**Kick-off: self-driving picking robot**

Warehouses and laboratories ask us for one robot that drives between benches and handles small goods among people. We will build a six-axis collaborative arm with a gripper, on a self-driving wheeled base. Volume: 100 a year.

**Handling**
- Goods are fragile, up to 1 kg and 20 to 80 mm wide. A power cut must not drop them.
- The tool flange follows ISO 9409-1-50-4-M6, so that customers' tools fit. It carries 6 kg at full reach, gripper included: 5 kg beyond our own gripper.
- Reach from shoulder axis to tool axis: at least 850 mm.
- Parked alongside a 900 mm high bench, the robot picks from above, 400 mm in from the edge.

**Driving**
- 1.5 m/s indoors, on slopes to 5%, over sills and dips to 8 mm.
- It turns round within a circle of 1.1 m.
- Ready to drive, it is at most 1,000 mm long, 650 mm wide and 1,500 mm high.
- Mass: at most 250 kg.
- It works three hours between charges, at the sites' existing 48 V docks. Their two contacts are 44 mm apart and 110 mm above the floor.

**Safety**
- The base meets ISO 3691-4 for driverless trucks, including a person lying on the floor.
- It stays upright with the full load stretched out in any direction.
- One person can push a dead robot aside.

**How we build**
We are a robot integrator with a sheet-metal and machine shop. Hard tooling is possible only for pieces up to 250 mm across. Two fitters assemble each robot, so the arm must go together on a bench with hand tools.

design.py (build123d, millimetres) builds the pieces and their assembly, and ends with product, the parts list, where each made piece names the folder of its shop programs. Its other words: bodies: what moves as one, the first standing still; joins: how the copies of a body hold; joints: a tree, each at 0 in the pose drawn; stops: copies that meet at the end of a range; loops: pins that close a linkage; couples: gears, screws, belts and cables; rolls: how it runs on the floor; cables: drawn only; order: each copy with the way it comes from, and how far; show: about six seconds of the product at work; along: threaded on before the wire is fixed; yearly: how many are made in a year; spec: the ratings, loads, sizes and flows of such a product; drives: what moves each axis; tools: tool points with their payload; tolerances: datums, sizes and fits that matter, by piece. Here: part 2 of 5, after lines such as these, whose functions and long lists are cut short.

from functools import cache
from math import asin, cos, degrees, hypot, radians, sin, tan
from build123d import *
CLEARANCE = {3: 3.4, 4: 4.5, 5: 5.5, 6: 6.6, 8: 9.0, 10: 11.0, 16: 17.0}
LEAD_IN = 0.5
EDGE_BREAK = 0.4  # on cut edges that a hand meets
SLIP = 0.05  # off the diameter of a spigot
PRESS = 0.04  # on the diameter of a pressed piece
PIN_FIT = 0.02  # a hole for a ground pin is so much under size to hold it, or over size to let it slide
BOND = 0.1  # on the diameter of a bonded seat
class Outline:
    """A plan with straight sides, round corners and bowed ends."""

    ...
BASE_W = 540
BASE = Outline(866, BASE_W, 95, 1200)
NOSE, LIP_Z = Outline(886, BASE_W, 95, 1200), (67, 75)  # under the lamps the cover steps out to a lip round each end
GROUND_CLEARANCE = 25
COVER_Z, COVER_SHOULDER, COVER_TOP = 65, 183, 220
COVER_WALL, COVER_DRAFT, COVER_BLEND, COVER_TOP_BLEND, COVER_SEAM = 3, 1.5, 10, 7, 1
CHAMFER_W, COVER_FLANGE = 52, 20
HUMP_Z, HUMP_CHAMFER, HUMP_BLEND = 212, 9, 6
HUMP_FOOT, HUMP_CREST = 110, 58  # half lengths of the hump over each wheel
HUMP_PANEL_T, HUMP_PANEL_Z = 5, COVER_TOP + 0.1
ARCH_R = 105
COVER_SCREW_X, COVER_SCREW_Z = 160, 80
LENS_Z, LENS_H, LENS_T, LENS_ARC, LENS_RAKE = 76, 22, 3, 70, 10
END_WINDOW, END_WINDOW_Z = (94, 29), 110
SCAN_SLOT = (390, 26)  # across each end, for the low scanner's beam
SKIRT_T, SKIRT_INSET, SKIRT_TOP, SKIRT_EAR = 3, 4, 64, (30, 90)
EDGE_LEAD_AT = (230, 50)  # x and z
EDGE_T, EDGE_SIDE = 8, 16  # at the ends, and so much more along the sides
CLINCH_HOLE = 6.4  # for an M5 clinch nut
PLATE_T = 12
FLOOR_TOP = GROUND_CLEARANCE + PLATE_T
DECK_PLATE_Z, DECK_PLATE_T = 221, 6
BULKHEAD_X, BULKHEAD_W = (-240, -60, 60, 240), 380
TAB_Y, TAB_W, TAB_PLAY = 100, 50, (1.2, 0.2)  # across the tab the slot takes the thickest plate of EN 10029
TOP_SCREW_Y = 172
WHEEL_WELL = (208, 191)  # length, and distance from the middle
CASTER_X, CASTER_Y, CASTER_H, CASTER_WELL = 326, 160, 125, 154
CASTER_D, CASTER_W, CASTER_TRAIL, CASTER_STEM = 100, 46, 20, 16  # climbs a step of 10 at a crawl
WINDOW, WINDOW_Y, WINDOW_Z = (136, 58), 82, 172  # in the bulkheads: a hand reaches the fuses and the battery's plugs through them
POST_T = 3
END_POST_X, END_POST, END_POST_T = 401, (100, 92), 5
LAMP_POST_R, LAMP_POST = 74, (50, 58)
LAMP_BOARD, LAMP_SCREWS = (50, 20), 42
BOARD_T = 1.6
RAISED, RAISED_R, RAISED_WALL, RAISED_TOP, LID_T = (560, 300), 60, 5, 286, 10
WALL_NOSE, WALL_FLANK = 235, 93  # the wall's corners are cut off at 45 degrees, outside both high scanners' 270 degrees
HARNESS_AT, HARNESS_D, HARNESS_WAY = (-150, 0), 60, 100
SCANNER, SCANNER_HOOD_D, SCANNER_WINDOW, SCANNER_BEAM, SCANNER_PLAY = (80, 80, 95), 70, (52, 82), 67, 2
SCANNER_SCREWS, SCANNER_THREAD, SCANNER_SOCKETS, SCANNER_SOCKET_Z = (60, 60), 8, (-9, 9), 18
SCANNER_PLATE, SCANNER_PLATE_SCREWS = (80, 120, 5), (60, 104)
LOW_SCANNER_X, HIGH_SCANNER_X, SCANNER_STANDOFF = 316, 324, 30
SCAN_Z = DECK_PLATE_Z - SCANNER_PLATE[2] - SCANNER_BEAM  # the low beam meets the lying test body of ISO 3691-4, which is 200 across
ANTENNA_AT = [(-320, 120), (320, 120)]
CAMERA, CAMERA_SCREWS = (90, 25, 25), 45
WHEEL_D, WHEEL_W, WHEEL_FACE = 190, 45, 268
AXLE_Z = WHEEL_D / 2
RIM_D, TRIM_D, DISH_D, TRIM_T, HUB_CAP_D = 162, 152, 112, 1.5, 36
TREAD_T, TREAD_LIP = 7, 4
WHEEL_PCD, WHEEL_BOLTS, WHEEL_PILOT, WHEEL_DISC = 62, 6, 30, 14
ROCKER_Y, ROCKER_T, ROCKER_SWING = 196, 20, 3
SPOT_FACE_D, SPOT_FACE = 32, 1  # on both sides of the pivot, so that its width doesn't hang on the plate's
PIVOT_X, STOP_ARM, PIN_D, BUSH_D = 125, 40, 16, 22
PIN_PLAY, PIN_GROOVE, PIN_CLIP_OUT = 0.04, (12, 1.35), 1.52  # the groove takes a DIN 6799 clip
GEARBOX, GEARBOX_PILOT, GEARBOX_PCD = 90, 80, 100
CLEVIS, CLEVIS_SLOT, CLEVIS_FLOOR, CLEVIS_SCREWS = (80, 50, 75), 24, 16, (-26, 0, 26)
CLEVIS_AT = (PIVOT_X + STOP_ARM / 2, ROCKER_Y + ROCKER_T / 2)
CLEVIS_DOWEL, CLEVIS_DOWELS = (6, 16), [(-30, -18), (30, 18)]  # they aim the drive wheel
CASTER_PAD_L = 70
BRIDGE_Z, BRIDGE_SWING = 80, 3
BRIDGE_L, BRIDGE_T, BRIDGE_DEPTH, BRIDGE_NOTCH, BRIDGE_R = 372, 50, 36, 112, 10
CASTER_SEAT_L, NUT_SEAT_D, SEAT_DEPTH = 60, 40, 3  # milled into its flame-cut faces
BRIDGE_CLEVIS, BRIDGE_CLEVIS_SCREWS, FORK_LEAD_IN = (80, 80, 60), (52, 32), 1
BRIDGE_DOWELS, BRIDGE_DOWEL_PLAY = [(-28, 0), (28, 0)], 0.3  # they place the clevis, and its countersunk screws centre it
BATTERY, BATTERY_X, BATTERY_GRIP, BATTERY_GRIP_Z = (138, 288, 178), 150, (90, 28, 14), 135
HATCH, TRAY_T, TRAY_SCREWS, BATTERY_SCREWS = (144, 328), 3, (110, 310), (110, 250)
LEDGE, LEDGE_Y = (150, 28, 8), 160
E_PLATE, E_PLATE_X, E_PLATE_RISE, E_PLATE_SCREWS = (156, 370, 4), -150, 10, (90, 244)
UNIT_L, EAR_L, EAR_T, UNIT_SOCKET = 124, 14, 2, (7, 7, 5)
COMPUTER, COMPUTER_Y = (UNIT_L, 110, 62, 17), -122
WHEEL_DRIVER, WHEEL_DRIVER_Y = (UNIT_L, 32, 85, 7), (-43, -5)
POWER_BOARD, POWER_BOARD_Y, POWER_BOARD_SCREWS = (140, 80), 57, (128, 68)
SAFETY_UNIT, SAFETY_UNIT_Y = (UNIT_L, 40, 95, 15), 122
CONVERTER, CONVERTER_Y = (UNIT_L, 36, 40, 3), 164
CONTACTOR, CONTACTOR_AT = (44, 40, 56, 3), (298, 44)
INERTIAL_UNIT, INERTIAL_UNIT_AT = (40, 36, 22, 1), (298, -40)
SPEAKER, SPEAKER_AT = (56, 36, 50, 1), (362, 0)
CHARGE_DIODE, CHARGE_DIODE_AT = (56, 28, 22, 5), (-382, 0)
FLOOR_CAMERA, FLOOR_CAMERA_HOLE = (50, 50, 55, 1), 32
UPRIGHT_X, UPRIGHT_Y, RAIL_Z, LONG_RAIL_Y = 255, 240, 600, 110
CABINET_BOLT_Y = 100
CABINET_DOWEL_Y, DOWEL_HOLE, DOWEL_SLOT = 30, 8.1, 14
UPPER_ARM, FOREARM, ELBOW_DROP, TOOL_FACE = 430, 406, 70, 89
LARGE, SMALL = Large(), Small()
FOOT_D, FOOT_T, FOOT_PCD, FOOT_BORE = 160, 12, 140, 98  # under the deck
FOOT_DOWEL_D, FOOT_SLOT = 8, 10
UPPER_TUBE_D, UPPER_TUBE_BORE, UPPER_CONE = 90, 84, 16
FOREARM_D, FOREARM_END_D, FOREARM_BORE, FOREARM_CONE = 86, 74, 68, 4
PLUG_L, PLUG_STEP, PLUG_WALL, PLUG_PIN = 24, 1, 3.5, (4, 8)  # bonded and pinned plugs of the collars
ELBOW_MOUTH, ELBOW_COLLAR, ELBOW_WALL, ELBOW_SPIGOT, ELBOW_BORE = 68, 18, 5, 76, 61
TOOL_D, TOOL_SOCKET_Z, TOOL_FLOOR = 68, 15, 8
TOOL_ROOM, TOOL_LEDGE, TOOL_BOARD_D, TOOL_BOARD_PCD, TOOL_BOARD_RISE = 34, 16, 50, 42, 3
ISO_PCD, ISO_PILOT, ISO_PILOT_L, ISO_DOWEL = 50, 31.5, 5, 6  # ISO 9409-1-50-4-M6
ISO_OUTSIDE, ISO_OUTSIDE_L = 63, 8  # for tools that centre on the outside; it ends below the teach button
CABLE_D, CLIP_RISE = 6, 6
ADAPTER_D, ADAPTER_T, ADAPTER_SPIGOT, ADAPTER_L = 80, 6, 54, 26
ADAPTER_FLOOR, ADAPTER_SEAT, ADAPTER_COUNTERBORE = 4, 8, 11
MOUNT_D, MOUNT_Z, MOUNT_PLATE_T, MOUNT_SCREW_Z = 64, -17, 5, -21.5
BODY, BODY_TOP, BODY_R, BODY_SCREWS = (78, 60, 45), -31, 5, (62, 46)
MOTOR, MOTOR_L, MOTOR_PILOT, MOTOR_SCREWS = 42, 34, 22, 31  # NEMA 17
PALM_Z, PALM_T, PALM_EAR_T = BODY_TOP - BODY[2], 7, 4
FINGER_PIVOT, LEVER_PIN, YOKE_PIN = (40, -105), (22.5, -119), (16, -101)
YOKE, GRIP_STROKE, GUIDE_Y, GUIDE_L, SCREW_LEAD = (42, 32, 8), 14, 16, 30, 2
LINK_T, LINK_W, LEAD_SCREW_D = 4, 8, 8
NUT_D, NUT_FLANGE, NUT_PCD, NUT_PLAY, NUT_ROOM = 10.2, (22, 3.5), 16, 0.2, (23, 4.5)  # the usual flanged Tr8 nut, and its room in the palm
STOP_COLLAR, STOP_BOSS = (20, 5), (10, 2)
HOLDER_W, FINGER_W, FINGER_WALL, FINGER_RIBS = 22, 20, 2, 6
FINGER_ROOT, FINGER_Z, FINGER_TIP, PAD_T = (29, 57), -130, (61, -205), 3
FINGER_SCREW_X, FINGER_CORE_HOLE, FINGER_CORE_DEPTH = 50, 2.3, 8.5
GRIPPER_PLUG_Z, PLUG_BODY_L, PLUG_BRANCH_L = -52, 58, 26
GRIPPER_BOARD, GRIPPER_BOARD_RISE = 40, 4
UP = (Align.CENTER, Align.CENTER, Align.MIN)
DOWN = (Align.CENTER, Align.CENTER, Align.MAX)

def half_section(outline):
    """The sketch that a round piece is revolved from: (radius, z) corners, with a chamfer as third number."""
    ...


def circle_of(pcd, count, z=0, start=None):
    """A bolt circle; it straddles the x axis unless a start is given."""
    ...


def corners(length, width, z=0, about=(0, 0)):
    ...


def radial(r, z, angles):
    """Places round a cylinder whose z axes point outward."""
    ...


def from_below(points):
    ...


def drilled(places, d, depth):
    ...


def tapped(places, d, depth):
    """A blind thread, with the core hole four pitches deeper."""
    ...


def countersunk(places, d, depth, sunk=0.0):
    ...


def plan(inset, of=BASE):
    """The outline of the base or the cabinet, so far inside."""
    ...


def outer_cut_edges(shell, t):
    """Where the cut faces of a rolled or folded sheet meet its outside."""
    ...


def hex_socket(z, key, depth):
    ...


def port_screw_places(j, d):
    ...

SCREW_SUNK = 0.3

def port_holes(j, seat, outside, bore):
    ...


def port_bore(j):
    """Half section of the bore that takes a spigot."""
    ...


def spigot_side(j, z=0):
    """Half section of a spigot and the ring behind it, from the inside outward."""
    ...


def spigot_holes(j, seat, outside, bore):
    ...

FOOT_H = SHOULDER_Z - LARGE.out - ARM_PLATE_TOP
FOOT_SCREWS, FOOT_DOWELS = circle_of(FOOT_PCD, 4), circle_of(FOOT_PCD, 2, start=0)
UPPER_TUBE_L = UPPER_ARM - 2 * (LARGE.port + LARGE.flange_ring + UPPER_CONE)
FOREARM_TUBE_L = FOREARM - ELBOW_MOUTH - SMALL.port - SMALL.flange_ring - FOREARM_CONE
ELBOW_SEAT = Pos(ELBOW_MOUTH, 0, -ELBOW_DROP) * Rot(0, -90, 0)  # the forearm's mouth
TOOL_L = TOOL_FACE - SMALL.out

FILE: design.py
def make_foot():
    """One dowel enters a hole and places the arm; the other enters a slot that points at the hole, and only clocks it."""
    j, bore = LARGE, FOOT_BORE / 2
    outline = [(bore, 0, 1), (FOOT_D / 2, 0, 1), (FOOT_D / 2, FOOT_T, 1), (j.seam_d / 2, FOOT_T, 1.5), (j.seam_d / 2, FOOT_H), *((r, z + FOOT_H) for r, z in port_bore(j)), (bore, FOOT_H - j.spigot_l - 1)]
    with BuildPart() as part:
        revolve(half_section(outline), Axis.Z)
        port_holes(j, Pos(0, 0, FOOT_H), j.seam_d, j.spigot_d)
        drilled(from_below(FOOT_SCREWS), CLEARANCE[8], FOOT_T)
        drilled(from_below(FOOT_DOWELS[:1]), FOOT_DOWEL_D + PIN_FIT, FOOT_T)
        with BuildSketch(), Locations(FOOT_DOWELS[1]):
            SlotOverall(FOOT_SLOT, FOOT_DOWEL_D + PIN_FIT)
        extrude(amount=FOOT_T, mode=Mode.SUBTRACT)
    return part.part


def plug_pin_places(d, z):
    """Two pins square to the port's dowel: they clock a collar in its tube, and back up the bond."""
    return radial(d / 2, z, (90, 270))


def collar(j, tube_d, tube_bore, cone):
    """A spigot for a port at one end, and a plug that is bonded and pinned into a link's tube at the other."""
    shoulder, plug = j.flange_ring + cone, (tube_bore + PLUG_STEP - BOND) / 2
    bore, waist = plug - PLUG_WALL, min(plug - PLUG_WALL, j.spigot_bore / 2)
    inside = [(bore, shoulder), (waist, j.flange_ring)] if bore > waist else [(bore, shoulder / 2), (j.spigot_bore / 2, 0)]
    outline = [*spigot_side(j), (j.seam_d / 2, shoulder - cone / 2), (tube_d / 2, shoulder), (plug, shoulder), (plug, shoulder + PLUG_L, 0.8), (bore, shoulder + PLUG_L, LEAD_IN), *inside]
    with BuildPart() as part:
        revolve(half_section(outline), Axis.Z)
        spigot_holes(j, Location(), j.spigot_d, j.spigot_bore)
        drilled(from_below([(j.dowel_r, 0, 0)]), j.dowel_d - PIN_FIT, shoulder)
        drilled(plug_pin_places(2 * plug, shoulder + PLUG_L / 2), PLUG_PIN[0] - PIN_FIT, PLUG_WALL + 1)
    return part.part


def make_upper_arm_collar():
    return collar(LARGE, UPPER_TUBE_D, UPPER_TUBE_BORE, UPPER_CONE)


def make_forearm_collar():
    return collar(SMALL, FOREARM_END_D, FOREARM_BORE, FOREARM_CONE)


def make_upper_arm_tube():
    r, bore, seat, end = UPPER_TUBE_D / 2, UPPER_TUBE_BORE / 2, (UPPER_TUBE_BORE + PLUG_STEP) / 2, UPPER_TUBE_L
    outline = [(seat, 0, LEAD_IN), (r, 0), (r, end), (seat, end, LEAD_IN), (seat, end - PLUG_L - 1), (bore, end - PLUG_L - 2), (bore, PLUG_L + 2), (seat, PLUG_L + 1)]
    with BuildPart() as part:
        revolve(half_section(outline), Axis.Z)
        drilled(plug_pin_places(UPPER_TUBE_D, PLUG_L / 2) + plug_pin_places(UPPER_TUBE_D, end - PLUG_L / 2), PLUG_PIN[0] + PIN_FIT, r - bore)
    return part.part


def make_forearm_tube():
    """Its mouth at z = 0 takes the elbow's spigot; it tapers toward the wrist at -z."""
    j, end, bore, seat = SMALL, -FOREARM_TUBE_L, FOREARM_BORE / 2, (FOREARM_BORE + PLUG_STEP) / 2
    outline = [
        (ELBOW_SPIGOT / 2, 0, LEAD_IN), (FOREARM_D / 2, 0), (FOREARM_D / 2, -45), (FOREARM_END_D / 2, end), (seat, end, LEAD_IN),
        (seat, end + PLUG_L + 1), (bore, end + PLUG_L + 2), (bore, end + PLUG_L + 6), (ELBOW_SPIGOT / 2, -120),
    ]
    with BuildPart() as part:
        revolve(half_section(outline), Axis.Z)
        countersunk(port_screw_places(j, FOREARM_D), j.port_screw, (FOREARM_D - ELBOW_SPIGOT) / 2 + 1, SCREW_SUNK)
        drilled(plug_pin_places(FOREARM_END_D + 1, end + PLUG_L / 2), PLUG_PIN[0] + PIN_FIT, 5)
    return part.part


def elbow_bend(walls):
    """Round sections that swing through a quarter turn, from the collar to the forearm, each so far inside."""
    r, sections = LARGE.seam_d / 2, []
    for k, wall in enumerate(walls):
        a = radians(90 * k / (len(walls) - 1))
        outer = Vector(ELBOW_MOUTH - (ELBOW_MOUTH + r) * cos(a), 0, -ELBOW_COLLAR - (ELBOW_DROP + FOREARM_D / 2 - ELBOW_COLLAR) * sin(a))
        inner = Vector(ELBOW_MOUTH - (ELBOW_MOUTH - r) * cos(a), 0, -ELBOW_COLLAR - (ELBOW_DROP - FOREARM_D / 2 - ELBOW_COLLAR) * sin(a))
        across = inner - outer
        with BuildSketch(Plane((inner + outer) / 2, x_dir=across, z_dir=Vector(0, -1, 0).cross(-across))) as section:
            Circle(across.length / 2 - wall)
        sections.append(section.sketch)
    return sections


def elbow_outside(spigot_d=ELBOW_SPIGOT - SLIP, stock=0):
    with BuildPart() as part:
        loft(elbow_bend([0] * 7))
        with Locations((0, 0, stock)):
            Cylinder(LARGE.seam_d / 2, ELBOW_COLLAR + stock, align=DOWN)
        with Locations(ELBOW_SEAT):
            Cylinder(spigot_d / 2, SMALL.spigot_l + stock, align=DOWN)
    return part.part


def elbow_room(beyond=0):
    collar_wall, spigot_wall = (LARGE.seam_d - LARGE.core_d) / 2, (FOREARM_D - ELBOW_BORE) / 2
    with BuildPart() as part:
        loft(elbow_bend([collar_wall, ELBOW_WALL + 1, ELBOW_WALL, ELBOW_WALL, ELBOW_WALL, ELBOW_WALL + 2, spigot_wall]))
        with Locations((0, 0, beyond)):
            Cylinder(LARGE.core_d / 2, ELBOW_COLLAR + beyond, align=DOWN)
        with Locations(ELBOW_SEAT):
            Cylinder(ELBOW_BORE / 2, SMALL.spigot_l + beyond, align=DOWN)
    return part.part


def make_elbow():
    j, tip = LARGE, (ELBOW_SPIGOT - SLIP) / 2
    with BuildPart() as part:
        add(elbow_outside())
        add(elbow_room(), mode=Mode.SUBTRACT)
        revolve(half_section([(0, 0), *port_bore(j), (0, -j.spigot_l - 1)]), Axis.Z, mode=Mode.SUBTRACT)
        chamfer(part.edges().filter_by(GeomType.CIRCLE).filter_by(lambda e: abs(e.radius - tip) < 0.01).sort_by(Axis.X)[-1], LEAD_IN)
        port_holes(j, Location(), j.seam_d, j.spigot_d)
        spigot_holes(SMALL, ELBOW_SEAT, ELBOW_SPIGOT, ELBOW_BORE)
    return part.part


TOOL_SCREWS = circle_of(ISO_PCD, 4)
TOOL_SOCKET_PLACE, TOOL_BUTTON_PLACE = radial(TOOL_D / 2, TOOL_SOCKET_Z - TOOL_L, (200, 255))
TOOL_BOARD_POSTS, TOOL_BOARD_Z = circle_of(TOOL_BOARD_PCD, 2, start=110), TOOL_BOARD_RISE - TOOL_LEDGE
TOOL_OUTLET_AT, TOOL_BUTTON_AT = (10, 200), (11, 255)  # radius and angle of the sockets under the board


def make_tool_flange():
    """Its face mates to ISO 9409-1-50-4-M6."""
    j, room, well = SMALL, TOOL_ROOM / 2, TOOL_BOARD_D / 2 + 1
    outline = [
        *port_bore(j), (well, -j.spigot_l - 1), (well, -TOOL_LEDGE), (room, -TOOL_LEDGE), (room, TOOL_FLOOR - TOOL_L), (0, TOOL_FLOOR - TOOL_L), (0, ISO_PILOT_L - TOOL_L), (ISO_PILOT / 2, ISO_PILOT_L - TOOL_L), (ISO_PILOT / 2, -TOOL_L, LEAD_IN),
        (ISO_OUTSIDE / 2, -TOOL_L, 1), (ISO_OUTSIDE / 2, ISO_OUTSIDE_L - TOOL_L), (TOOL_D / 2, ISO_OUTSIDE_L - TOOL_L, EDGE_BREAK),
        (TOOL_D / 2, -j.spigot_l - 6), (j.seam_d / 2, -j.spigot_l - 1), (j.seam_d / 2, 0),
    ]
    with BuildPart() as part:
        revolve(half_section(outline), Axis.Z)
        port_holes(j, Location(), j.seam_d, j.spigot_d)
        tapped(from_below(circle_of(ISO_PCD, 4, -TOOL_L)), 6, 10)
        drilled(from_below([(ISO_PCD / 2, 0, -TOOL_L)]), ISO_DOWEL + PIN_FIT, 8)
        drilled([TOOL_SOCKET_PLACE, TOOL_BUTTON_PLACE], 8, TOOL_D / 2 - room + 1)
        tapped([(x, y, -TOOL_LEDGE) for x, y, _ in TOOL_BOARD_POSTS], 3, 7)
    return part.part


def make_tool_board():
    with BuildPart() as part:
        Cylinder(TOOL_BOARD_D / 2, BOARD_T, align=UP)
        drilled(from_below(TOOL_BOARD_POSTS), 3.2, BOARD_T)
    return part.part


def make_tool_plug():
    """M8 socket with the gripper's plug on it."""
    with BuildPart() as part:
        revolve(half_section([(0, -12), (4, -12), (4, 0), (5, 0), (5, 5), (4.2, 5), (4.8, 7), (4.8, 20), (3.2, 28), (0, 28)]), Axis.Z)
    return part.part


def make_teach_button():
    with BuildPart() as part:
        revolve(half_section([(0, -12), (4, -12), (4, 0), (6.5, 0), (6.5, 2, LEAD_IN), (4, 2), (4, 3.5, LEAD_IN), (0, 3.5)]), Axis.Z)
    return part.part


def make_cable_clip():
    """A saddle that is bonded to a cap; the cable runs along x, and snaps in through the slit."""
    with BuildPart() as part:
        Box(16, 14, 2, align=UP)
        with BuildSketch(Plane.YZ):
            with Locations((0, CLIP_RISE)):
                Circle(CABLE_D / 2 + 2.3)
                Rectangle(CABLE_D + 4, CLIP_RISE, align=(Align.CENTER, Align.MAX))
                Circle(CABLE_D / 2 + 0.6, mode=Mode.SUBTRACT)
                Polygon((-2.4, 0), (2.4, 0), (2.4, 3.6), (3.6, 6), (-3.6, 6), (-2.4, 3.6), align=None, mode=Mode.SUBTRACT)
        extrude(amount=5, both=True)
    return part.part


# ================================================================ gripper
MOUNT_SCREW_PLACES = radial(MOUNT_D / 2, MOUNT_SCREW_Z, (0, 90, 180, 270))
PALM_BOTTOM = PALM_Z - PALM_T
GRIPPER_BOARD_Z = PALM_Z + MOTOR_L + GRIPPER_BOARD_RISE
GRIPPER_BOARD_POSTS = circle_of(hypot(MOTOR_SCREWS, MOTOR_SCREWS), 2, start=45)
LINK_L = hypot(LEVER_PIN[0] - YOKE_PIN[0], LEVER_PIN[1] - YOKE_PIN[1])
PIN_3 = 3
YOKE_TOP, YOKE_BOTTOM = YOKE_PIN[1] + YOKE[2] / 2, YOKE_PIN[1] - YOKE[2] / 2
NUT_SCREWS = from_below(circle_of(NUT_PCD, 2, YOKE_BOTTOM, 90))


def make_gripper_adapter():
    """Its face mates to ISO 9409-1-50-4-M6."""
    pilot, spigot = (ISO_PILOT - SLIP) / 2, ADAPTER_SPIGOT / 2 - 0.1
    outline = [
        (0, 3), (pilot, 3, LEAD_IN), (pilot, 0), (ADAPTER_D / 2, 0, 1), (ADAPTER_D / 2, -ADAPTER_T, 1), (TOOL_D / 2, -ADAPTER_T), (TOOL_D / 2, MOUNT_Z, LEAD_IN),
        (spigot, MOUNT_Z), (spigot, -ADAPTER_L, LEAD_IN), (18, -ADAPTER_L, LEAD_IN), (18, -ADAPTER_FLOOR), (0, -ADAPTER_FLOOR),
    ]
    with BuildPart() as part:
        revolve(half_section(outline), Axis.Z)
        drilled(TOOL_SCREWS, CLEARANCE[6], ADAPTER_L)
        drilled(from_below(circle_of(ISO_PCD, 4, -ADAPTER_L)), ADAPTER_COUNTERBORE, ADAPTER_L - ADAPTER_SEAT)
        drilled([(ISO_PCD / 2, 0, 0)], ISO_DOWEL - PIN_FIT, 8)
        drilled(MOUNT_SCREW_PLACES, 3, MOUNT_D / 2 - 17)
    return part.part


def make_gripper_mount():
    """A cup for the adapter, on a plate with two skirts that close the room over the motor."""
    plate_top = BODY_TOP + MOUNT_PLATE_T
    with BuildPart() as part:
        with BuildSketch(Plane.XY.offset(BODY_TOP)):
            RectangleRounded(*BODY[:2], BODY_R)
        extrude(amount=MOUNT_PLATE_T)
        with Locations((0, 0, plate_top)):
            Cylinder(MOUNT_D / 2, MOUNT_Z - plate_top, align=UP)
        with Locations(*((0, side * (MOTOR / 2 + 2), BODY_TOP) for side in (-1, 1))):
            Box(MOTOR, 3, BODY[2] - MOTOR_L + 2, align=DOWN)
        drilled([(0, 0, MOUNT_Z)], ADAPTER_SPIGOT + 0.3, MOUNT_Z + ADAPTER_L + 0.5)
        drilled([(0, 0, MOUNT_Z)], MOTOR + 8, MOUNT_Z - BODY_TOP)
        countersunk(MOUNT_SCREW_PLACES, 3, 6, SCREW_SUNK)
        countersunk(corners(*BODY_SCREWS, plate_top), 4, MOUNT_PLATE_T)
    return part.part


def make_side_block():
    """Stands on +x of the motor; the pocket toward the motor holds the leads."""
    length, width, height = BODY
    inner = MOTOR / 2 + 0.5
    with BuildPart() as part:
        with BuildSketch(Plane.XY.offset(PALM_Z)):
            RectangleRounded(length, width, BODY_R)
            split(bisect_by=Plane.YZ.offset(inner))
            with Locations((inner, 0)):
                RectangleRounded(22, 34, 8.5, mode=Mode.SUBTRACT)
        extrude(amount=height)
        drilled(corners(*BODY_SCREWS, BODY_TOP)[2:], CLEARANCE[4], height)
        drilled(radial(length / 2, GRIPPER_PLUG_Z, [0]), 10, 8)
    return part.part


def make_palm():
    x, z = FINGER_PIVOT
    with BuildPart() as part:
        with BuildSketch(Plane.XY.offset(PALM_BOTTOM)):
            RectangleRounded(2 * (x + 6), BODY[1], BODY_R)
        extrude(amount=PALM_T)
        for side in (-1, 1):  # ears for the finger holders
            with Locations(*((side * x, across * (HOLDER_W + 0.6 + PALM_EAR_T) / 2, PALM_BOTTOM) for across in (-1, 1))):
                Box(12, PALM_EAR_T, PALM_BOTTOM - z + 5, align=DOWN)
            drilled([Pos(side * x, -BODY[1] / 2, z) * Rot(90, 0, 0)], PIN_3 - PIN_FIT, BODY[1])
        drilled([(0, 0, PALM_Z)], MOTOR_PILOT + SLIP, PALM_T)
        drilled(from_below([(0, 0, PALM_BOTTOM)]), *NUT_ROOM)
        countersunk(from_below(corners(MOTOR_SCREWS, MOTOR_SCREWS, PALM_BOTTOM)), 3, PALM_T)
        drilled(corners(*BODY_SCREWS, PALM_Z), 4, PALM_T)
        drilled([(0, side * GUIDE_Y, PALM_Z) for side in (-1, 1)], 4 - PIN_FIT, PALM_T)
    return part.part


def make_yoke():
    x, z = YOKE_PIN
    length, width, height = YOKE
    with BuildPart() as part:
        with BuildSketch(Plane.XY.offset(z - height / 2)):
            RectangleRounded(length, 16, 2)
            SlotOverall(width + 10, 16, rotation=90)
            with Locations((-length / 2, 0), (length / 2, 0)):
                SlotOverall(length - 2 * x + 14, LINK_T + 0.4, mode=Mode.SUBTRACT)
        extrude(amount=height)
        drilled([(0, 0, YOKE_TOP)], NUT_D + NUT_PLAY, height)
        drilled(NUT_SCREWS, CLEARANCE[3], height)
        drilled([(0, side * GUIDE_Y, z + height / 2) for side in (-1, 1)], 4.06, height)
        drilled([Pos(side * x, -8, z) * Rot(90, 0, 0) for side in (-1, 1)], PIN_3 - PIN_FIT, 16)
    return part.part


def make_finger_link():
    with BuildPart() as part:
        with BuildSketch():
            SlotCenterPoint((LINK_L / 2, 0), (0, 0), LINK_W)
        extrude(amount=LINK_T)
        drilled([(0, 0, LINK_T), (LINK_L, 0, LINK_T)], PIN_3 + 0.05, LINK_T)
    return part.part


def dovetail(play=0.0):
    """The tongue on a finger's root, in x and z."""
    middle = sum(FINGER_ROOT) / 2
    return [(middle + side * (half + play), FINGER_Z + rise) for side, half, rise in ((-1, 9, 0), (1, 9, 0), (1, 11, 4 + play), (-1, 11, 4 + play))]


def make_finger_holder():
    """A bell crank: the link lifts its inner nose, and the finger below swings inward."""
    (x0, x1), (px, pz) = FINGER_ROOT, FINGER_PIVOT
    with BuildPart() as part:
        with BuildSketch(Plane.XZ):
            with Locations(FINGER_PIVOT):
                Circle(6)
            with Locations(LEVER_PIN):
                Circle(4.5)
            Polygon((x0 - PAD_T, FINGER_Z), (x1 + 1, FINGER_Z), (x1 + 1, FINGER_Z + 9), (px + 6.5, FINGER_Z + 9), (px + 5.5, pz), (px - 5.5, pz), (px - 9, LEVER_PIN[1] + 4), (LEVER_PIN[0], LEVER_PIN[1] + 4), (LEVER_PIN[0], LEVER_PIN[1] - 4), align=None)
            Polygon(*dovetail(0.15), align=None, mode=Mode.SUBTRACT)
            with Locations(FINGER_PIVOT):
                Circle(PIN_3 / 2 + 0.1, mode=Mode.SUBTRACT)
            with Locations(LEVER_PIN):
                Circle((PIN_3 - PRESS) / 2, mode=Mode.SUBTRACT)
        extrude(amount=HOLDER_W / 2, both=True)
        with Locations((LEVER_PIN[0], 0, LEVER_PIN[1] + 2)):
            Box(14, LINK_T + 0.6, 16, mode=Mode.SUBTRACT)
        drilled([(FINGER_SCREW_X, 0, FINGER_Z + 9)], CLEARANCE[3], 6)
    return part.part


def finger_outline(grow=0.0):
    (x0, x1), (tx, tz) = FINGER_ROOT, FINGER_TIP
    with BuildSketch(Plane.XZ) as outline:
        Polygon((x0, FINGER_Z), (x1, FINGER_Z), (tx + 2.5, tz), (tx - 2.5, tz), align=None)
        if grow:
            offset(amount=grow)
    return outline.sketch


def make_finger():
    """A fin ray: two walls joined by ribs, so that it curls round what it presses on."""
    root, pitch = 6, 8.5
    with BuildPart() as part:
        extrude(finger_outline(), FINGER_W / 2, both=True)
        with BuildSketch(Plane.XZ):
            Polygon(*dovetail(), align=None)
        extrude(amount=FINGER_W / 2, both=True)
        with BuildPart(mode=Mode.SUBTRACT):
            extrude(finger_outline(-FINGER_WALL), FINGER_W / 2, both=True)
            with Locations((FINGER_ROOT[1], 0, FINGER_Z)):
                Box(80, FINGER_W, root, align=DOWN, mode=Mode.SUBTRACT)
            with Locations(*((FINGER_ROOT[1], 0, FINGER_Z - root - (k + 1) * pitch) for k in range(FINGER_RIBS))):
                Box(80, FINGER_W, FINGER_WALL, align=UP, mode=Mode.SUBTRACT)
            with Locations((FINGER_ROOT[1], 0, FINGER_Z - root - FINGER_RIBS * pitch)):
                Box(80, FINGER_W, 30, align=DOWN, mode=Mode.SUBTRACT)
        drilled([(FINGER_SCREW_X, 0, FINGER_Z + 4)], FINGER_CORE_HOLE, FINGER_CORE_DEPTH)
    return part.part


def make_finger_pad():
    """Lies along the finger's inner wall and hooks round its tip."""
    (x0, x1), (tx, tz) = FINGER_ROOT, FINGER_TIP
    with BuildPart() as part:
        extrude(finger_outline(PAD_T), FINGER_W / 2, both=True)
        extrude(finger_outline(), FINGER_W / 2, both=True, mode=Mode.SUBTRACT)
        with BuildSketch(Plane.XZ):
            Polygon((x0 - 10, FINGER_Z - 4), (x0 + 6, FINGER_Z - 4), (tx - 2, tz + 12), (tx + 10, tz + 12), (tx + 10, FINGER_Z + 10), (x0 - 10, FINGER_Z + 10), align=None)
        extrude(amount=FINGER_W / 2, both=True, mode=Mode.SUBTRACT)
    return part.part


def make_gripper_board():
    with BuildPart() as part:
        with BuildSketch():
            RectangleRounded(GRIPPER_BOARD, GRIPPER_BOARD, 4)
        extrude(amount=BOARD_T)
        drilled(from_below(GRIPPER_BOARD_POSTS), 3.2, BOARD_T)
    return part.part


def make_gripper_motor():
    with BuildPart() as part:
        with BuildSketch(Plane.XY.offset(PALM_Z)) as section:
            Rectangle(MOTOR, MOTOR)
            chamfer(section.vertices(), 3)
        extrude(amount=MOTOR_L)
        with Locations((0, 0, PALM_Z)):
            Cylinder(MOTOR_PILOT / 2, 2, align=DOWN)
        drilled(from_below([(0, 0, PALM_Z - 2)]), 8.2, MOTOR_L - 2)
        drilled(from_below(corners(MOTOR_SCREWS, MOTOR_SCREWS, PALM_Z)), 3, 4.5)
        drilled([(x, y, PALM_Z + MOTOR_L) for x, y, _ in GRIPPER_BOARD_POSTS], 3, 8)
    return part.part


STOP_COLLAR_Z = YOKE_BOTTOM - STOP_BOSS[1] - STOP_COLLAR[1]
NUT_HOLES = circle_of(NUT_PCD, 4, YOKE_TOP, 0)


def collar_screw_place(r):
    return radial(r, STOP_COLLAR_Z + STOP_COLLAR[1] / 2, [90])[0]


def make_lead_nut():
    """Its body slips into the yoke, and two screws draw the yoke against its flange."""
    bore, r, flange, top = LEAD_SCREW_D / 2 + 0.05, NUT_D / 2, NUT_FLANGE[0] / 2, YOKE_TOP + NUT_FLANGE[1]
    with BuildPart() as part:
        revolve(half_section([(bore, YOKE_BOTTOM), (r, YOKE_BOTTOM, 0.3), (r, YOKE_TOP), (flange, YOKE_TOP), (flange, top, 0.3), (bore, top)]), Axis.Z)
        drilled(from_below(NUT_HOLES), 3, NUT_FLANGE[1])
    return part.part


def make_stop_collar():
    """Ends the nut's travel, and is the hand release: turned by its knurl, it opens a gripper that has no power."""
    (d, height), bore, boss = STOP_COLLAR, (LEAD_SCREW_D + BOND / 2) / 2, STOP_BOSS[0] / 2
    top = STOP_COLLAR_Z + height
    with BuildPart() as part:
        revolve(half_section([(bore, STOP_COLLAR_Z), (d / 2, STOP_COLLAR_Z), (d / 2, top), (boss, top), (boss, YOKE_BOTTOM), (bore, YOKE_BOTTOM)]), Axis.Z)
        with Locations((0, 0, STOP_COLLAR_Z)), PolarLocations(d / 2, 18):
            Box(1, 1, height, align=UP, rotation=(0, 0, 45), mode=Mode.SUBTRACT)
        drilled([collar_screw_place(d / 2)], 3, d / 2 - bore + 1)
    return part.part


def make_lead_screw():
    """The motor's shaft."""
    r, tip, top = LEAD_SCREW_D / 2, STOP_COLLAR_Z - 1.5, PALM_Z + MOTOR_L - 4.2
    with BuildPart() as part:
        revolve(half_section([(0, tip), (r, tip, 1), (r, top), (0, top)]), Axis.Z)
    return part.part


PLUG_BODY = Pos(-12, 0, 0) * Rot(0, -12, 0)


def make_gripper_plug():
    """M12 angled distributor on its M10 socket, pointing to -x from the side block; its body rises beside the gripper. The green cable's M8 plug is on its far side"""
    with BuildPart() as part:
        with Locations(Rot(0, -90, 0)):
            Cylinder(5, 6, align=DOWN)
            Cylinder(7, 18, align=UP)
        with Locations(PLUG_BODY):
            Cylinder(6, PLUG_BODY_L, align=UP)
            with Locations((0, 0, PLUG_BODY_L)):
                Cylinder(7.5, 26, align=DOWN)
            with Locations(Rot(-90, 0, 0)):
                Cylinder(4.5, PLUG_BRANCH_L, align=UP)
    return part.part


def make_blanking_plug():
    with BuildPart() as part:
        revolve(half_section([(0, -6), (5, -6), (5, 0), (6.5, 0), (6.5, 1.2, LEAD_IN), (0, 1.2)]), Axis.Z)
        hex_socket(1.2, 4, 3)
    return part.part

# ================================================================ base: chassis
FLOOR_INSET = SKIRT_INSET + SKIRT_T
UPRIGHT_PLATE = Rot(0, 0, 90) * Rot(90, 0, 0)  # stands a flat piece across the base, facing +x
CASTERS = [(x, y) for x in (CASTER_X, -CASTER_X) for y in (-CASTER_Y, CASTER_Y)]
CORNER_PLACES = [Pos(sx * BASE.corner_x, sy * BASE.corner_y, 0) * Rot(0, 0, angle) for sx, sy, angle in ((1, 1, 45), (-1, 1, 135), (-1, -1, 225), (1, -1, 315))]
TOP_SCREWS = [(x, side * TOP_SCREW_Y) for x in BULKHEAD_X for side in (-1, 1)]
CABINET_BOLTS = corners(2 * UPRIGHT_X, 2 * CABINET_BOLT_Y)
CABINET_DOWELS = [(side * UPRIGHT_X, CABINET_DOWEL_Y, 0) for side in (-1, 1)]
CLEVIS_HOLES = [(CLEVIS_AT[0] + x, side * CLEVIS_AT[1], 0) for side in (-1, 1) for x in CLEVIS_SCREWS]
CLEVIS_DOWEL_HOLES = [(CLEVIS_AT[0] + x, side * CLEVIS_AT[1] + y, 0) for side in (-1, 1) for x, y in CLEVIS_DOWELS]
BRIDGE_CLEVIS_HOLES = corners(*BRIDGE_CLEVIS_SCREWS[::-1], about=(-CASTER_X, 0))
BRIDGE_DOWEL_HOLES = [(-CASTER_X - y, x, 0) for x, y in BRIDGE_DOWELS]
E_PLATE_HOLES = corners(*E_PLATE_SCREWS, about=(E_PLATE_X, 0))
FLOOR_UNITS = [(CONTACTOR, Pos(*CONTACTOR_AT) * Rot(0, 0, 180)), (INERTIAL_UNIT, Pos(*INERTIAL_UNIT_AT)), (SPEAKER, Pos(*SPEAKER_AT) * Rot(0, 0, 90)), (FLOOR_CAMERA, Location()), (CHARGE_DIODE, Pos(*CHARGE_DIODE_AT) * Rot(0, 0, -90))]
PLATE_UNITS = [(size, Pos(0, y)) for size, y in ((COMPUTER, COMPUTER_Y), *((WHEEL_DRIVER, y) for y in WHEEL_DRIVER_Y), (SAFETY_UNIT, SAFETY_UNIT_Y), (CONVERTER, CONVERTER_Y))]


def ear_holes(size, place=Location()):
    return [tuple((place * Pos(side * (size[0] + EAR_L) / 2, 0, 0)).position) for side in (-1, 1)]


FLOOR_UNIT_HOLES = [hole for size, place in FLOOR_UNITS for hole in ear_holes(size, place)]
PLATE_UNIT_HOLES = [hole for size, place in PLATE_UNITS for hole in ear_holes(size, place)]
POWER_BOARD_HOLES = corners(*POWER_BOARD_SCREWS, about=(0, POWER_BOARD_Y))


def make_floor_plate():
    with BuildPart() as part:
        with BuildSketch():
            add(plan(FLOOR_INSET, NOSE))
            with Locations((BATTERY_X, 0)):
                RectangleRounded(*HATCH, 6, mode=Mode.SUBTRACT)
            with Locations(*((0, side * (WHEEL_WELL[1] + 50)) for side in (-1, 1))):
                RectangleRounded(WHEEL_WELL[0], 100, 8, mode=Mode.SUBTRACT)
            with Locations(*CASTERS):
                Circle(CASTER_WELL / 2, mode=Mode.SUBTRACT)
            with Locations(*((x, side * TAB_Y / 2) for x in BULKHEAD_X for side in (-1, 1))):
                Rectangle(PLATE_T + TAB_PLAY[0], TAB_W + TAB_PLAY[1], mode=Mode.SUBTRACT)
            Circle(FLOOR_CAMERA_HOLE / 2, mode=Mode.SUBTRACT)
        extrude(amount=PLATE_T)
        for holes, d in ((CLEVIS_HOLES, 8), (CLEVIS_DOWEL_HOLES + BRIDGE_DOWEL_HOLES, CLEVIS_DOWEL[0] - PIN_FIT), (E_PLATE_HOLES + FLOOR_UNIT_HOLES, 4)):
            drilled(from_below(holes), d, PLATE_T)
        chamfer(part.edges().group_by(Axis.Z)[0], EDGE_BREAK)
        countersunk(from_below(BRIDGE_CLEVIS_HOLES), 8, PLATE_T, SCREW_SUNK)
    return part.part


BULKHEAD_H = DECK_PLATE_Z - FLOOR_TOP


def make_bulkhead():
    """Lies flat: x across the base, y up. The top plate's threads are drilled in the welded chassis."""
    with BuildPart() as part:
        with BuildSketch():
            Rectangle(BULKHEAD_W, BULKHEAD_H, align=(Align.CENTER, Align.MIN))
            with Locations((-TAB_Y / 2, 0), (TAB_Y / 2, 0)):
                Rectangle(TAB_W, PLATE_T - 3, align=(Align.CENTER, Align.MAX))
            with Locations(*((side * WINDOW_Y, WINDOW_Z - FLOOR_TOP) for side in (-1, 1))):
                RectangleRounded(*WINDOW, 20, mode=Mode.SUBTRACT)
        extrude(amount=PLATE_T)
        tapped([Pos(side * TOP_SCREW_Y, BULKHEAD_H, PLATE_T / 2) * Rot(-90, 0, 0) for side in (-1, 1)], 6, 16)
    return part.part


def make_battery_ledge():
    """Overhangs the far end of the floor's hatch; the battery's tray is screwed up against it."""
    with BuildPart() as part:
        with BuildSketch():
            with Locations((0, LEDGE_Y)):
                RectangleRounded(*LEDGE[:2], 4)
        extrude(amount=LEDGE[2])
        drilled(corners(*TRAY_SCREWS, LEDGE[2])[1::2], 6, LEDGE[2])
    return part.part


def make_end_post():
    """Carries the depth camera in front and the charging block behind, and the end of the cover."""
    width, height = END_POST
    z = END_WINDOW_Z - FLOOR_TOP
    with BuildPart() as part:
        with BuildSketch() as outline:
            Rectangle(width, height, align=(Align.CENTER, Align.MIN))
            fillet(outline.vertices().group_by(Axis.Y)[-1], 6)
            with Locations((0, z)):
                RectangleRounded(26, 18, 4, mode=Mode.SUBTRACT)
        extrude(amount=END_POST_T)
        drilled([(side * CAMERA_SCREWS / 2, z, END_POST_T) for side in (-1, 1)], CLEARANCE[3], END_POST_T)
        drilled([(0, COVER_SCREW_Z - FLOOR_TOP, END_POST_T)], 5, END_POST_T)
    return part.part


LAMP_Z = LENS_Z + LENS_H / 2


def make_lamp_post():
    with BuildPart() as part:
        with BuildSketch() as outline:
            Rectangle(*LAMP_POST, align=(Align.CENTER, Align.MIN))
            fillet(outline.vertices().group_by(Axis.Y)[-1], 3)
        extrude(amount=POST_T)
        drilled([(side * LAMP_SCREWS / 2, LAMP_Z - FLOOR_TOP, POST_T) for side in (-1, 1)], 3, POST_T)
    return part.part


def make_lamp_board():
    with BuildPart() as part:
        with BuildSketch():
            RectangleRounded(*LAMP_BOARD, 2)
        extrude(amount=BOARD_T)
        drilled([(side * LAMP_SCREWS / 2, 0, BOARD_T) for side in (-1, 1)], 3.2, BOARD_T)
    return part.part


def side_screw_places(inset):
    """Along the sides of the +x half, pointing outward."""
    return [Pos(COVER_SCREW_X, side * (BASE_W / 2 - inset), COVER_SCREW_Z) * Rot(-90 * side, 0, 0) for side in (-1, 1)]


def cover_screw_places(inset):
    return side_screw_places(inset) + [Pos(BASE.length / 2 - inset, 0, COVER_SCREW_Z) * Rot(0, 90, 0)]


EDGE_LEAD_PLACE = Pos(EDGE_LEAD_AT[0], BASE_W / 2 - SKIRT_INSET, EDGE_LEAD_AT[1]) * Rot(-90, 0, 0)


def make_skirt():
    """Runs round one end of the floor plate, and carries the contact edge and the cover."""
    ear_w, ear_top = SKIRT_EAR
    with BuildPart() as part:
        with BuildSketch(Plane.XY.offset(GROUND_CLEARANCE)):
            add(plan(SKIRT_INSET, NOSE))
            add(plan(FLOOR_INSET, NOSE), mode=Mode.SUBTRACT)
            split(bisect_by=Plane.YZ.offset(WHEEL_WELL[0] / 2))
        extrude(amount=ear_top - GROUND_CLEARANCE)
        with BuildSketch(Plane.XY.offset(SKIRT_TOP)):  # cut down but for an ear on each side
            Rectangle(2 * BASE.length, 2 * BASE_W)
            with Locations(*((place.position.X, place.position.Y) for place in side_screw_places(SKIRT_INSET))):
                Rectangle(ear_w, ear_w, mode=Mode.SUBTRACT)
        extrude(amount=ear_top, mode=Mode.SUBTRACT)
        chamfer(outer_cut_edges(part.part, SKIRT_T).filter_by_position(Axis.Z, 0, SKIRT_TOP - 1), EDGE_BREAK)  # the upper edge lies behind the cover
        drilled(side_screw_places(SKIRT_INSET), CLINCH_HOLE, SKIRT_T + 1)
        drilled([EDGE_LEAD_PLACE], 6, SKIRT_T)
    return part.part


def make_contact_edge():
    """Rubber switch bumper round one end; along the sides it is thicker, to meet a lying body before the cover does."""
    with BuildPart() as part:
        with BuildSketch(Plane.XY.offset(GROUND_CLEARANCE + 1)):
            add(plan(SKIRT_INSET - EDGE_T, Outline(NOSE.length, BASE_W + 2 * EDGE_SIDE, NOSE.corner_r, NOSE.bow_r)))
        extrude(amount=SKIRT_TOP - GROUND_CLEARANCE - 1)
        fillet(part.faces().sort_by(Axis.Z)[0].edges(), EDGE_T - 1)
        fillet(part.faces().sort_by(Axis.Z)[-1].edges(), 3)
        extrude(plan(SKIRT_INSET, NOSE), SKIRT_TOP, mode=Mode.SUBTRACT)
        with BuildSketch():  # bevels beside the wheels, so that nothing catches there
            with Locations(*((WHEEL_WELL[0] / 2, side * (BASE_W / 2 - SKIRT_INSET + EDGE_T + EDGE_SIDE)) for side in (-1, 1))):
                Rectangle(1.41 * EDGE_SIDE, 1.41 * EDGE_SIDE, rotation=45)
        extrude(amount=SKIRT_TOP, mode=Mode.SUBTRACT)
        split(bisect_by=Plane.YZ.offset(WHEEL_WELL[0] / 2))
    return part.part


def cover_inset(z):
    return (z - COVER_Z) * tan(radians(COVER_DRAFT))


@cache
def cover_body(wall):
    """Both halves as one solid, so far inside the outer face."""
    top, rise = COVER_TOP - wall, wall / 2
    nose = Outline(NOSE.length - wall / 10, BASE_W, NOSE.corner_r, NOSE.bow_r)

    def tub(shoulder, chamfer_w, blend):
        with BuildPart() as body:
            levels = ((COVER_Z - 20, nose), (LIP_Z[0] - rise, nose), (LIP_Z[1] - rise, BASE), (shoulder - rise, BASE))
            loft([*(Pos(0, 0, z) * plan(cover_inset(z) + wall, outline) for z, outline in levels), Pos(0, 0, top) * plan(chamfer_w + wall / 3)], ruled=True)
            fillet(body.edges().filter_by_position(Axis.Z, shoulder - rise - 0.1, shoulder - rise + 0.1), blend - wall)
            fillet(body.edges().group_by(Axis.Z)[-1], COVER_TOP_BLEND - wall)
        return body.part

    with BuildPart() as hump:
        add(tub(HUMP_Z, cover_inset(HUMP_Z) + HUMP_CHAMFER, COVER_BLEND - 3))
        side = BASE_W / 2 - cover_inset(COVER_SHOULDER)
        foot, crest, root = Vector(HUMP_FOOT, side, COVER_SHOULDER), Vector(HUMP_CREST, side, HUMP_Z), Vector(HUMP_FOOT - 9, BASE_W / 2 - CHAMFER_W, COVER_TOP)
        normal = (root - foot).cross(crest - foot)
        flanks = [
            Plane((sx * foot.X, sy * foot.Y, foot.Z), z_dir=Vector(sx * normal.X, sy * normal.Y, normal.Z) * (1 if normal.Z > 0 else -1)).offset(-wall)
            for sx, sy in ((1, 1), (1, -1), (-1, 1), (-1, -1))
        ]
        for flank in flanks:
            split(bisect_by=flank, keep=Keep.BOTTOM)
        split(bisect_by=Plane.XY.offset(COVER_SHOULDER - 15), keep=Keep.TOP)
        rims = [edge for flank in flanks for edge in hump.faces().filter_by(flank)[0].edges()]
        fillet([edge for edge in rims if abs(edge.center().Y) > 1 and edge.center().Z > COVER_SHOULDER - 14], HUMP_BLEND - wall)
    with BuildPart() as part:
        add(tub(COVER_SHOULDER, CHAMFER_W, COVER_BLEND))
        add(hump.part)
    return part.part


LENS_CHORD = 2 * (BASE.corner_r - 1) * sin(radians(LENS_ARC / 2))


def lamp_window(side):
    """Its end toward the robot's side is raked; side: which way that end points."""
    x, y = side * LENS_CHORD / 2, LENS_H / 2
    with BuildSketch() as window:
        Polygon(*[(-x, -y), (x, -y), (x - side * LENS_RAKE, y), (-x, y)][::side], align=None)
        fillet(window.vertices(), 6)
    return window.sketch


def make_cover():
    """One end; the other is the same, turned round."""
    with BuildPart() as part:
        add(cover_body(0))
        add(cover_body(COVER_WALL), mode=Mode.SUBTRACT)
        split(bisect_by=Plane.XY.offset(COVER_Z), keep=Keep.TOP)
        split(bisect_by=Plane.YZ.offset(COVER_SEAM / 2), keep=Keep.TOP)
        extrude(Pos(0, 0, COVER_SHOULDER) * plan(CHAMFER_W + COVER_FLANGE), COVER_TOP, mode=Mode.SUBTRACT)
        with Locations(Pos(0, 0, AXLE_Z) * Rot(90, 0, 0)):
            Cylinder(ARCH_R, BASE_W, mode=Mode.SUBTRACT)
        for corner, side in ((CORNER_PLACES[0], 1), (CORNER_PLACES[3], -1)):
            with BuildSketch(Plane(corner * Pos(BASE.corner_r, 0, LAMP_Z) * Plane.YZ.location)):
                add(lamp_window(side))
            extrude(amount=-30, mode=Mode.SUBTRACT)
        with BuildSketch(Plane.YZ.offset(BASE.length / 2)):
            with Locations((0, END_WINDOW_Z)):
                RectangleRounded(*END_WINDOW, 6)
            with Locations((0, SCAN_Z)):
                RectangleRounded(*SCAN_SLOT, 6)
        extrude(amount=-30, mode=Mode.SUBTRACT)
        drilled(cover_screw_places(0), CLEARANCE[5] + 1, 6)
    return part.part


def make_hump_panel():
    """Bonded on a cover's hump, beside the top plate; two meet over each wheel. The other hand is the same, turned over."""
    seam, edge, crest = COVER_SEAM / 2, BASE_W / 2 - CHAMFER_W + COVER_SEAM, BASE_W / 2 - cover_inset(HUMP_Z) - HUMP_CHAMFER
    with BuildPart() as part:
        with BuildSketch() as outline:
            Polygon((seam, edge), (HUMP_FOOT - 10, edge), (HUMP_CREST - 4, crest), (seam, crest), align=None)
            fillet(outline.vertices().sort_by(Axis.X)[-1], 1)
        extrude(amount=HUMP_PANEL_T)
    return part.part


LENS_R = BASE.corner_r - cover_inset(LENS_Z + LENS_H + 4) - COVER_WALL - 0.1


def make_lens():
    """Bonded behind its window; bent about the z axis, its middle on +x."""
    with BuildPart() as part:
        section = half_section([(LENS_R - LENS_T, LENS_Z - 4), (LENS_R, LENS_Z - 4), (LENS_R, LENS_Z + LENS_H + 4), (LENS_R - LENS_T, LENS_Z + LENS_H + 4)])
        revolve(section.rotate(Axis.Z, -LENS_ARC / 2 - 7), Axis.Z, LENS_ARC + 14)
    return part.part


def scanner_plate_holes(x):
    return [hole for side in (1, -1) for hole in corners(*SCANNER_PLATE_SCREWS, about=(side * x, 0))]


def make_top_plate():
    with BuildPart() as part:
        with BuildSketch():
            add(plan(CHAMFER_W))
            with Locations(HARNESS_AT):
                RectangleRounded(HARNESS_WAY, HARNESS_WAY, 20, mode=Mode.SUBTRACT)
        extrude(amount=DECK_PLATE_T)
        chamfer(part.faces().sort_by(Axis.Z)[-1].outer_wire().edges(), EDGE_BREAK)
        countersunk([(x, y, DECK_PLATE_T) for x, y in TOP_SCREWS], 6, DECK_PLATE_T)
        drilled(from_below(scanner_plate_holes(LOW_SCANNER_X)), 5, DECK_PLATE_T)
        drilled(from_below(ANTENNA_AT), 10, DECK_PLATE_T)
    return part.part


RAISED_Z = DECK_PLATE_Z + DECK_PLATE_T


WALL_SIDE, WALL_R = RAISED[1] / 2 - RAISED_WALL, RAISED_R - RAISED_WALL


def wall_plan(inset):
    """The outline of the raised centre's wall, so far inside."""
    with BuildSketch() as outline:
        Rectangle(2 * WALL_NOSE, 2 * WALL_SIDE)
        chamfer(outline.vertices(), WALL_FLANK)
        fillet(outline.vertices(), WALL_R)
        if inset:
            offset(amount=-inset)
    return outline.sketch


def make_raised_wall():
    """Half of it. The two high scanners' fields cross 54 outside the cover; what lies between them there is too small for a leg."""
    with BuildPart() as part:
        with BuildSketch():
            add(wall_plan(0))
            add(wall_plan(RAISED_WALL), mode=Mode.SUBTRACT)
            split(bisect_by=Plane.YZ.offset(0.5))
        extrude(amount=RAISED_TOP - LID_T - RAISED_Z)
    return part.part


def make_raised_lid():
    with BuildPart() as part:
        with BuildSketch():
            RectangleRounded(*RAISED, RAISED_R)
            add(wall_plan(20), mode=Mode.SUBTRACT)
        extrude(amount=LID_T)
        drilled(from_below(CABINET_BOLTS), 10, LID_T)
        drilled(from_below(CABINET_DOWELS), 8 - PIN_FIT, LID_T)
    return part.part


def make_scanner_plate():
    """A scanner hangs under it; shims at its four outer screws level the beam."""
    length, width, t = SCANNER_PLATE
    with BuildPart() as part:
        with BuildSketch():
            RectangleRounded(length, width, 6)
        extrude(amount=t)
        drilled(corners(*SCANNER_PLATE_SCREWS, t), CLEARANCE[5], t)
        countersunk(corners(*SCANNER_SCREWS, t), 5, t, SCREW_SUNK)
    return part.part


def scanner_sockets():
    """Supply with the two safety outputs, and Ethernet."""
    return [Pos(x, SCANNER[1] / 2, SCANNER_SOCKET_Z) * Rot(-90, 0, 0) for x in SCANNER_SOCKETS]


def make_scanner():
    """Stands on its foot and looks along +x; the pillar behind the hood is its blind quarter."""
    (length, width, height), (sill, lintel), hood = SCANNER, SCANNER_WINDOW, SCANNER_HOOD_D / 2
    with BuildPart() as part:
        with BuildSketch():
            RectangleRounded(length, width, 8)
        extrude(amount=sill)
        revolve(half_section([(0, sill), (hood - 6, sill), (hood - 1, lintel), (hood, lintel), (hood, height, 2), (0, height)]), Axis.Z)
        with Locations((8 - hood, 0, sill)):
            Box(14, 24, lintel - sill, align=UP)
        drilled(scanner_sockets(), 9, 3)
        drilled(from_below(corners(*SCANNER_SCREWS)), 5, SCANNER_THREAD)
    return part.part


def make_antenna():
    with BuildPart() as part:
        revolve(half_section([(0, -12), (5, -12), (5, 0), (22, 0), (22, 9), (16, 15), (0, 15)]), Axis.Z)
    return part.part


# ================================================================ base: wheels and rockers
# Along a wheel's axle, z = 0 is the rocker's inner face and +z points outward.
WHEEL_Z = WHEEL_FACE - WHEEL_W - ROCKER_Y
WHEEL_SEAT = WHEEL_Z + 6
STOP_HOLE = round(PIN_D + 2 * STOP_ARM * tan(radians(ROCKER_SWING)), 1)
PIN_GROOVE_Z, BRIDGE_GROOVE_Z = (-clevis[1] - 0.2 for clevis in (CLEVIS, BRIDGE_CLEVIS))
BRIDGE_SLOT = BRIDGE_T + CLEVIS_SLOT - ROCKER_T
BRIDGE_STOP = round(BRIDGE_Z - FLOOR_TOP - BRIDGE_DEPTH / 2 - BRIDGE_CLEVIS[0] / 2 * tan(radians(BRIDGE_SWING)), 1)


def make_rocker():
    """Lies flat, the axle at its origin: x along the base, y up."""
    half, pad = GEARBOX / 2 + 7, CASTER_H - AXLE_Z
    tip = CASTER_X + CASTER_PAD_L / 2
    with BuildPart() as part:
        with BuildSketch() as outline:
            Polygon((-half, -half), (half, -half), (half + 35, -24), (PIVOT_X + 70, -24), (PIVOT_X + 125, pad), (tip, pad), (tip, pad + 32), (PIVOT_X + 70, half), (-half, half), align=None)
            fillet(outline.vertices(), 10)
        extrude(amount=ROCKER_T)
        for x, d in ((0, GEARBOX_PILOT), (PIVOT_X, BUSH_D), (PIVOT_X + STOP_ARM, STOP_HOLE)):
            drilled([(x, 0, ROCKER_T)], d, ROCKER_T)
        drilled([(PIVOT_X, 0, ROCKER_T), *from_below([(PIVOT_X, 0, 0)])], SPOT_FACE_D, SPOT_FACE)
        drilled(circle_of(GEARBOX_PCD, 4, ROCKER_T), 6, ROCKER_T)
    return part.part


def make_caster_pad():
    """The stem at its origin; its +y edge is welded to the rocker."""
    reach = ROCKER_Y - CASTER_Y
    with BuildPart() as part:
        with BuildSketch() as outline:
            Rectangle(CASTER_PAD_L - 14, 2 * reach)
            fillet(outline.vertices().group_by(Axis.Y)[0], 20)
        extrude(amount=PLATE_T)
        drilled([(0, 0, PLATE_T)], CLEARANCE[CASTER_STEM], PLATE_T)
    return part.part


def make_clevis():
    length, width, height = CLEVIS
    with BuildPart() as part:
        Box(length, width, height, align=UP)
        with Locations((0, 0, CLEVIS_FLOOR)):
            Box(length, CLEVIS_SLOT, height, align=UP, mode=Mode.SUBTRACT)
        drilled([(x, 0, CLEVIS_FLOOR) for x in CLEVIS_SCREWS], CLEARANCE[8], CLEVIS_FLOOR)
        drilled(from_below(CLEVIS_DOWELS), CLEVIS_DOWEL[0] + PIN_FIT, CLEVIS_DOWEL[1] / 2 + 2)
        drilled([Pos(side * STOP_ARM / 2, -width / 2, AXLE_Z - FLOOR_TOP) * Rot(90, 0, 0) for side in (-1, 1)], PIN_D, width)
    return part.part


def make_caster_bridge():
    """Lies flat, the pivot at its origin: x across the base, y up. It is cranked down at 45 degrees, under the rear scanner and the charging leads."""
    tip, half, seat = BRIDGE_L / 2, BRIDGE_DEPTH / 2, CASTER_H - BRIDGE_Z
    root, under, top = tip - CASTER_SEAT_L, seat - SEAT_DEPTH, seat + PLATE_T + SEAT_DEPTH
    belly, shoulder = root - (under + half), BRIDGE_NOTCH / 2 + (top - half)
    end = [(belly, -half), (root, under), (root, seat), (tip, seat), (tip, top), (shoulder, top), (BRIDGE_NOTCH / 2, half)]
    with BuildPart() as part:
        with BuildSketch() as outline:
            Polygon(*end, *((-x, y) for x, y in reversed(end)), align=None)
            fillet([corner for corner in outline.vertices() if corner.Y > 0 and abs(corner.X) < root - 1], BRIDGE_R)
        extrude(amount=BRIDGE_T)
        drilled([(0, 0, BRIDGE_T), *from_below([(0, 0, 0)])], SPOT_FACE_D, SPOT_FACE)
        drilled([(0, 0, BRIDGE_T)], BUSH_D, BRIDGE_T)
        chamfer(part.edges(Select.LAST).filter_by(GeomType.CIRCLE), LEAD_IN)
        stems = [Pos(side * CASTER_Y, top, BRIDGE_T / 2) * Rot(-90, 0, 0) for side in (-1, 1)]
        drilled(stems, NUT_SEAT_D, SEAT_DEPTH)
        drilled(stems, CLEARANCE[CASTER_STEM], top - seat)
    return part.part


def make_bridge_clevis():
    """The bridge's belly stops on the two ends of its floor."""
    length, width, height = BRIDGE_CLEVIS
    with BuildPart() as part:
        Box(length, width, height, align=UP)
        drilled([Pos(0, -width / 2, BRIDGE_Z - FLOOR_TOP) * Rot(90, 0, 0)], PIN_D, width)
        chamfer(part.edges().filter_by(GeomType.CIRCLE), LEAD_IN)
        with Locations((0, 0, BRIDGE_STOP)):
            Box(length, BRIDGE_SLOT, height, align=UP, mode=Mode.SUBTRACT)
        chamfer(part.edges().filter_by(Axis.X).group_by(Axis.Z)[-1].sort_by(Axis.Y)[1:3], FORK_LEAD_IN)
        drilled(from_below(corners(*BRIDGE_CLEVIS_SCREWS)), 8, BRIDGE_STOP)
        drilled(from_below(BRIDGE_DOWELS), CLEVIS_DOWEL[0] + BRIDGE_DOWEL_PLAY, BRIDGE_STOP)
    return part.part


def clevis_pin(groove_z, *shank_chamfer):
    """The head bears at z = 0; the clip bears on the groove's outer wall."""
    r, root, near, far = (PIN_D - PIN_PLAY) / 2, PIN_GROOVE[0] / 2, groove_z, groove_z - PIN_GROOVE[1]
    outline = [(0, near - 5), (r, near - 5, 1), (r, far), (root, far), (root, near), (r, near, *shank_chamfer), (r, 0), (11, 0), (11, 4, LEAD_IN), (0, 4)]
    with BuildPart() as part:
        revolve(half_section(outline), Axis.Z)
    return part.part


def make_rocker_pin():
    return clevis_pin(PIN_GROOVE_Z)


def make_bridge_pin():
    return clevis_pin(BRIDGE_GROOVE_Z, LEAD_IN)


def make_rocker_bush():
    bore, r, flange = PIN_D / 2 + 0.01, (BUSH_D + PRESS) / 2, (CLEVIS_SLOT - ROCKER_T) / 2 + SPOT_FACE - 0.1
    with BuildPart() as part:
        revolve(half_section([(bore, -8.5), (r, -8.5, LEAD_IN), (r, 0), (15, 0), (15, flange), (bore, flange, LEAD_IN)]), Axis.Z)
    return part.part


def make_gearmotor_case():
    with BuildPart() as part:
        with BuildSketch():
            RectangleRounded(GEARBOX, GEARBOX, 10)
        extrude(amount=-10)
        Cylinder(GEARBOX / 2 - 2, 62, align=DOWN)
        with BuildSketch(Plane.XY.offset(-62)):
            RectangleRounded(60, 60, 6)
        extrude(amount=-96)
        Cylinder((GEARBOX_PILOT - 0.03) / 2, ROCKER_T, align=UP)
        drilled([(0, 0, ROCKER_T)], 60.4, 30)
        drilled(circle_of(GEARBOX_PCD, 4), CLEARANCE[6], 10)
    return part.part


def make_gearmotor_output():
    flange, pilot = WHEEL_PCD / 2 + 7, (WHEEL_PILOT - 0.03) / 2
    outline = [(0, -9.8), (30, -9.8), (30, ROCKER_T + 0.5), (flange, ROCKER_T + 0.5), (flange, WHEEL_SEAT, LEAD_IN), (pilot, WHEEL_SEAT), (pilot, WHEEL_SEAT + 5, LEAD_IN), (0, WHEEL_SEAT + 5)]
    with BuildPart() as part:
        revolve(half_section(outline), Axis.Z)
        drilled(circle_of(WHEEL_PCD, WHEEL_BOLTS, WHEEL_SEAT), 6, WHEEL_SEAT - ROCKER_T - 0.5)
    return part.part


def tread_seat():
    """The rib that the tread is moulded round."""
    z0, z1, crest = WHEEL_Z + TREAD_LIP, WHEEL_Z + WHEEL_W - TREAD_LIP, WHEEL_D / 2 - TREAD_T
    return [(RIM_D / 2, z0), (crest, z0, 1), (crest, z1, 1), (RIM_D / 2, z1)]


def make_wheel_core():
    z0, z1, disc = WHEEL_Z, WHEEL_Z + WHEEL_W, WHEEL_SEAT + WHEEL_DISC
    outline = [
        (WHEEL_PILOT / 2, WHEEL_SEAT, LEAD_IN), (RIM_D / 2 - 14, WHEEL_SEAT), (RIM_D / 2 - 8, z0, EDGE_BREAK), (RIM_D / 2, z0), *tread_seat(), (RIM_D / 2, z1), (TRIM_D / 2 + 0.3, z1, EDGE_BREAK), (TRIM_D / 2 + 0.3, z1 - TRIM_T),
        (DISH_D / 2, z1 - TRIM_T, EDGE_BREAK), (DISH_D / 2 - 3, z1 - 10), (WHEEL_PCD / 2 + 12, z1 - 10, 2), (WHEEL_PCD / 2 + 9, disc), (WHEEL_PILOT / 2, disc, LEAD_IN),
    ]
    with BuildPart() as part:
        revolve(half_section(outline), Axis.Z)
        drilled(circle_of(WHEEL_PCD, WHEEL_BOLTS, disc), CLEARANCE[6], WHEEL_DISC)
    return part.part


def make_tread():
    with BuildPart() as part:
        z0, z1 = WHEEL_Z, WHEEL_Z + WHEEL_W
        revolve(half_section([(RIM_D / 2, z0), *tread_seat(), (RIM_D / 2, z1), (WHEEL_D / 2, z1), (WHEEL_D / 2, z0)]), Axis.Z)
        fillet(part.edges().filter_by(GeomType.CIRCLE).group_by(SortBy.RADIUS)[-1], 3)
    return part.part
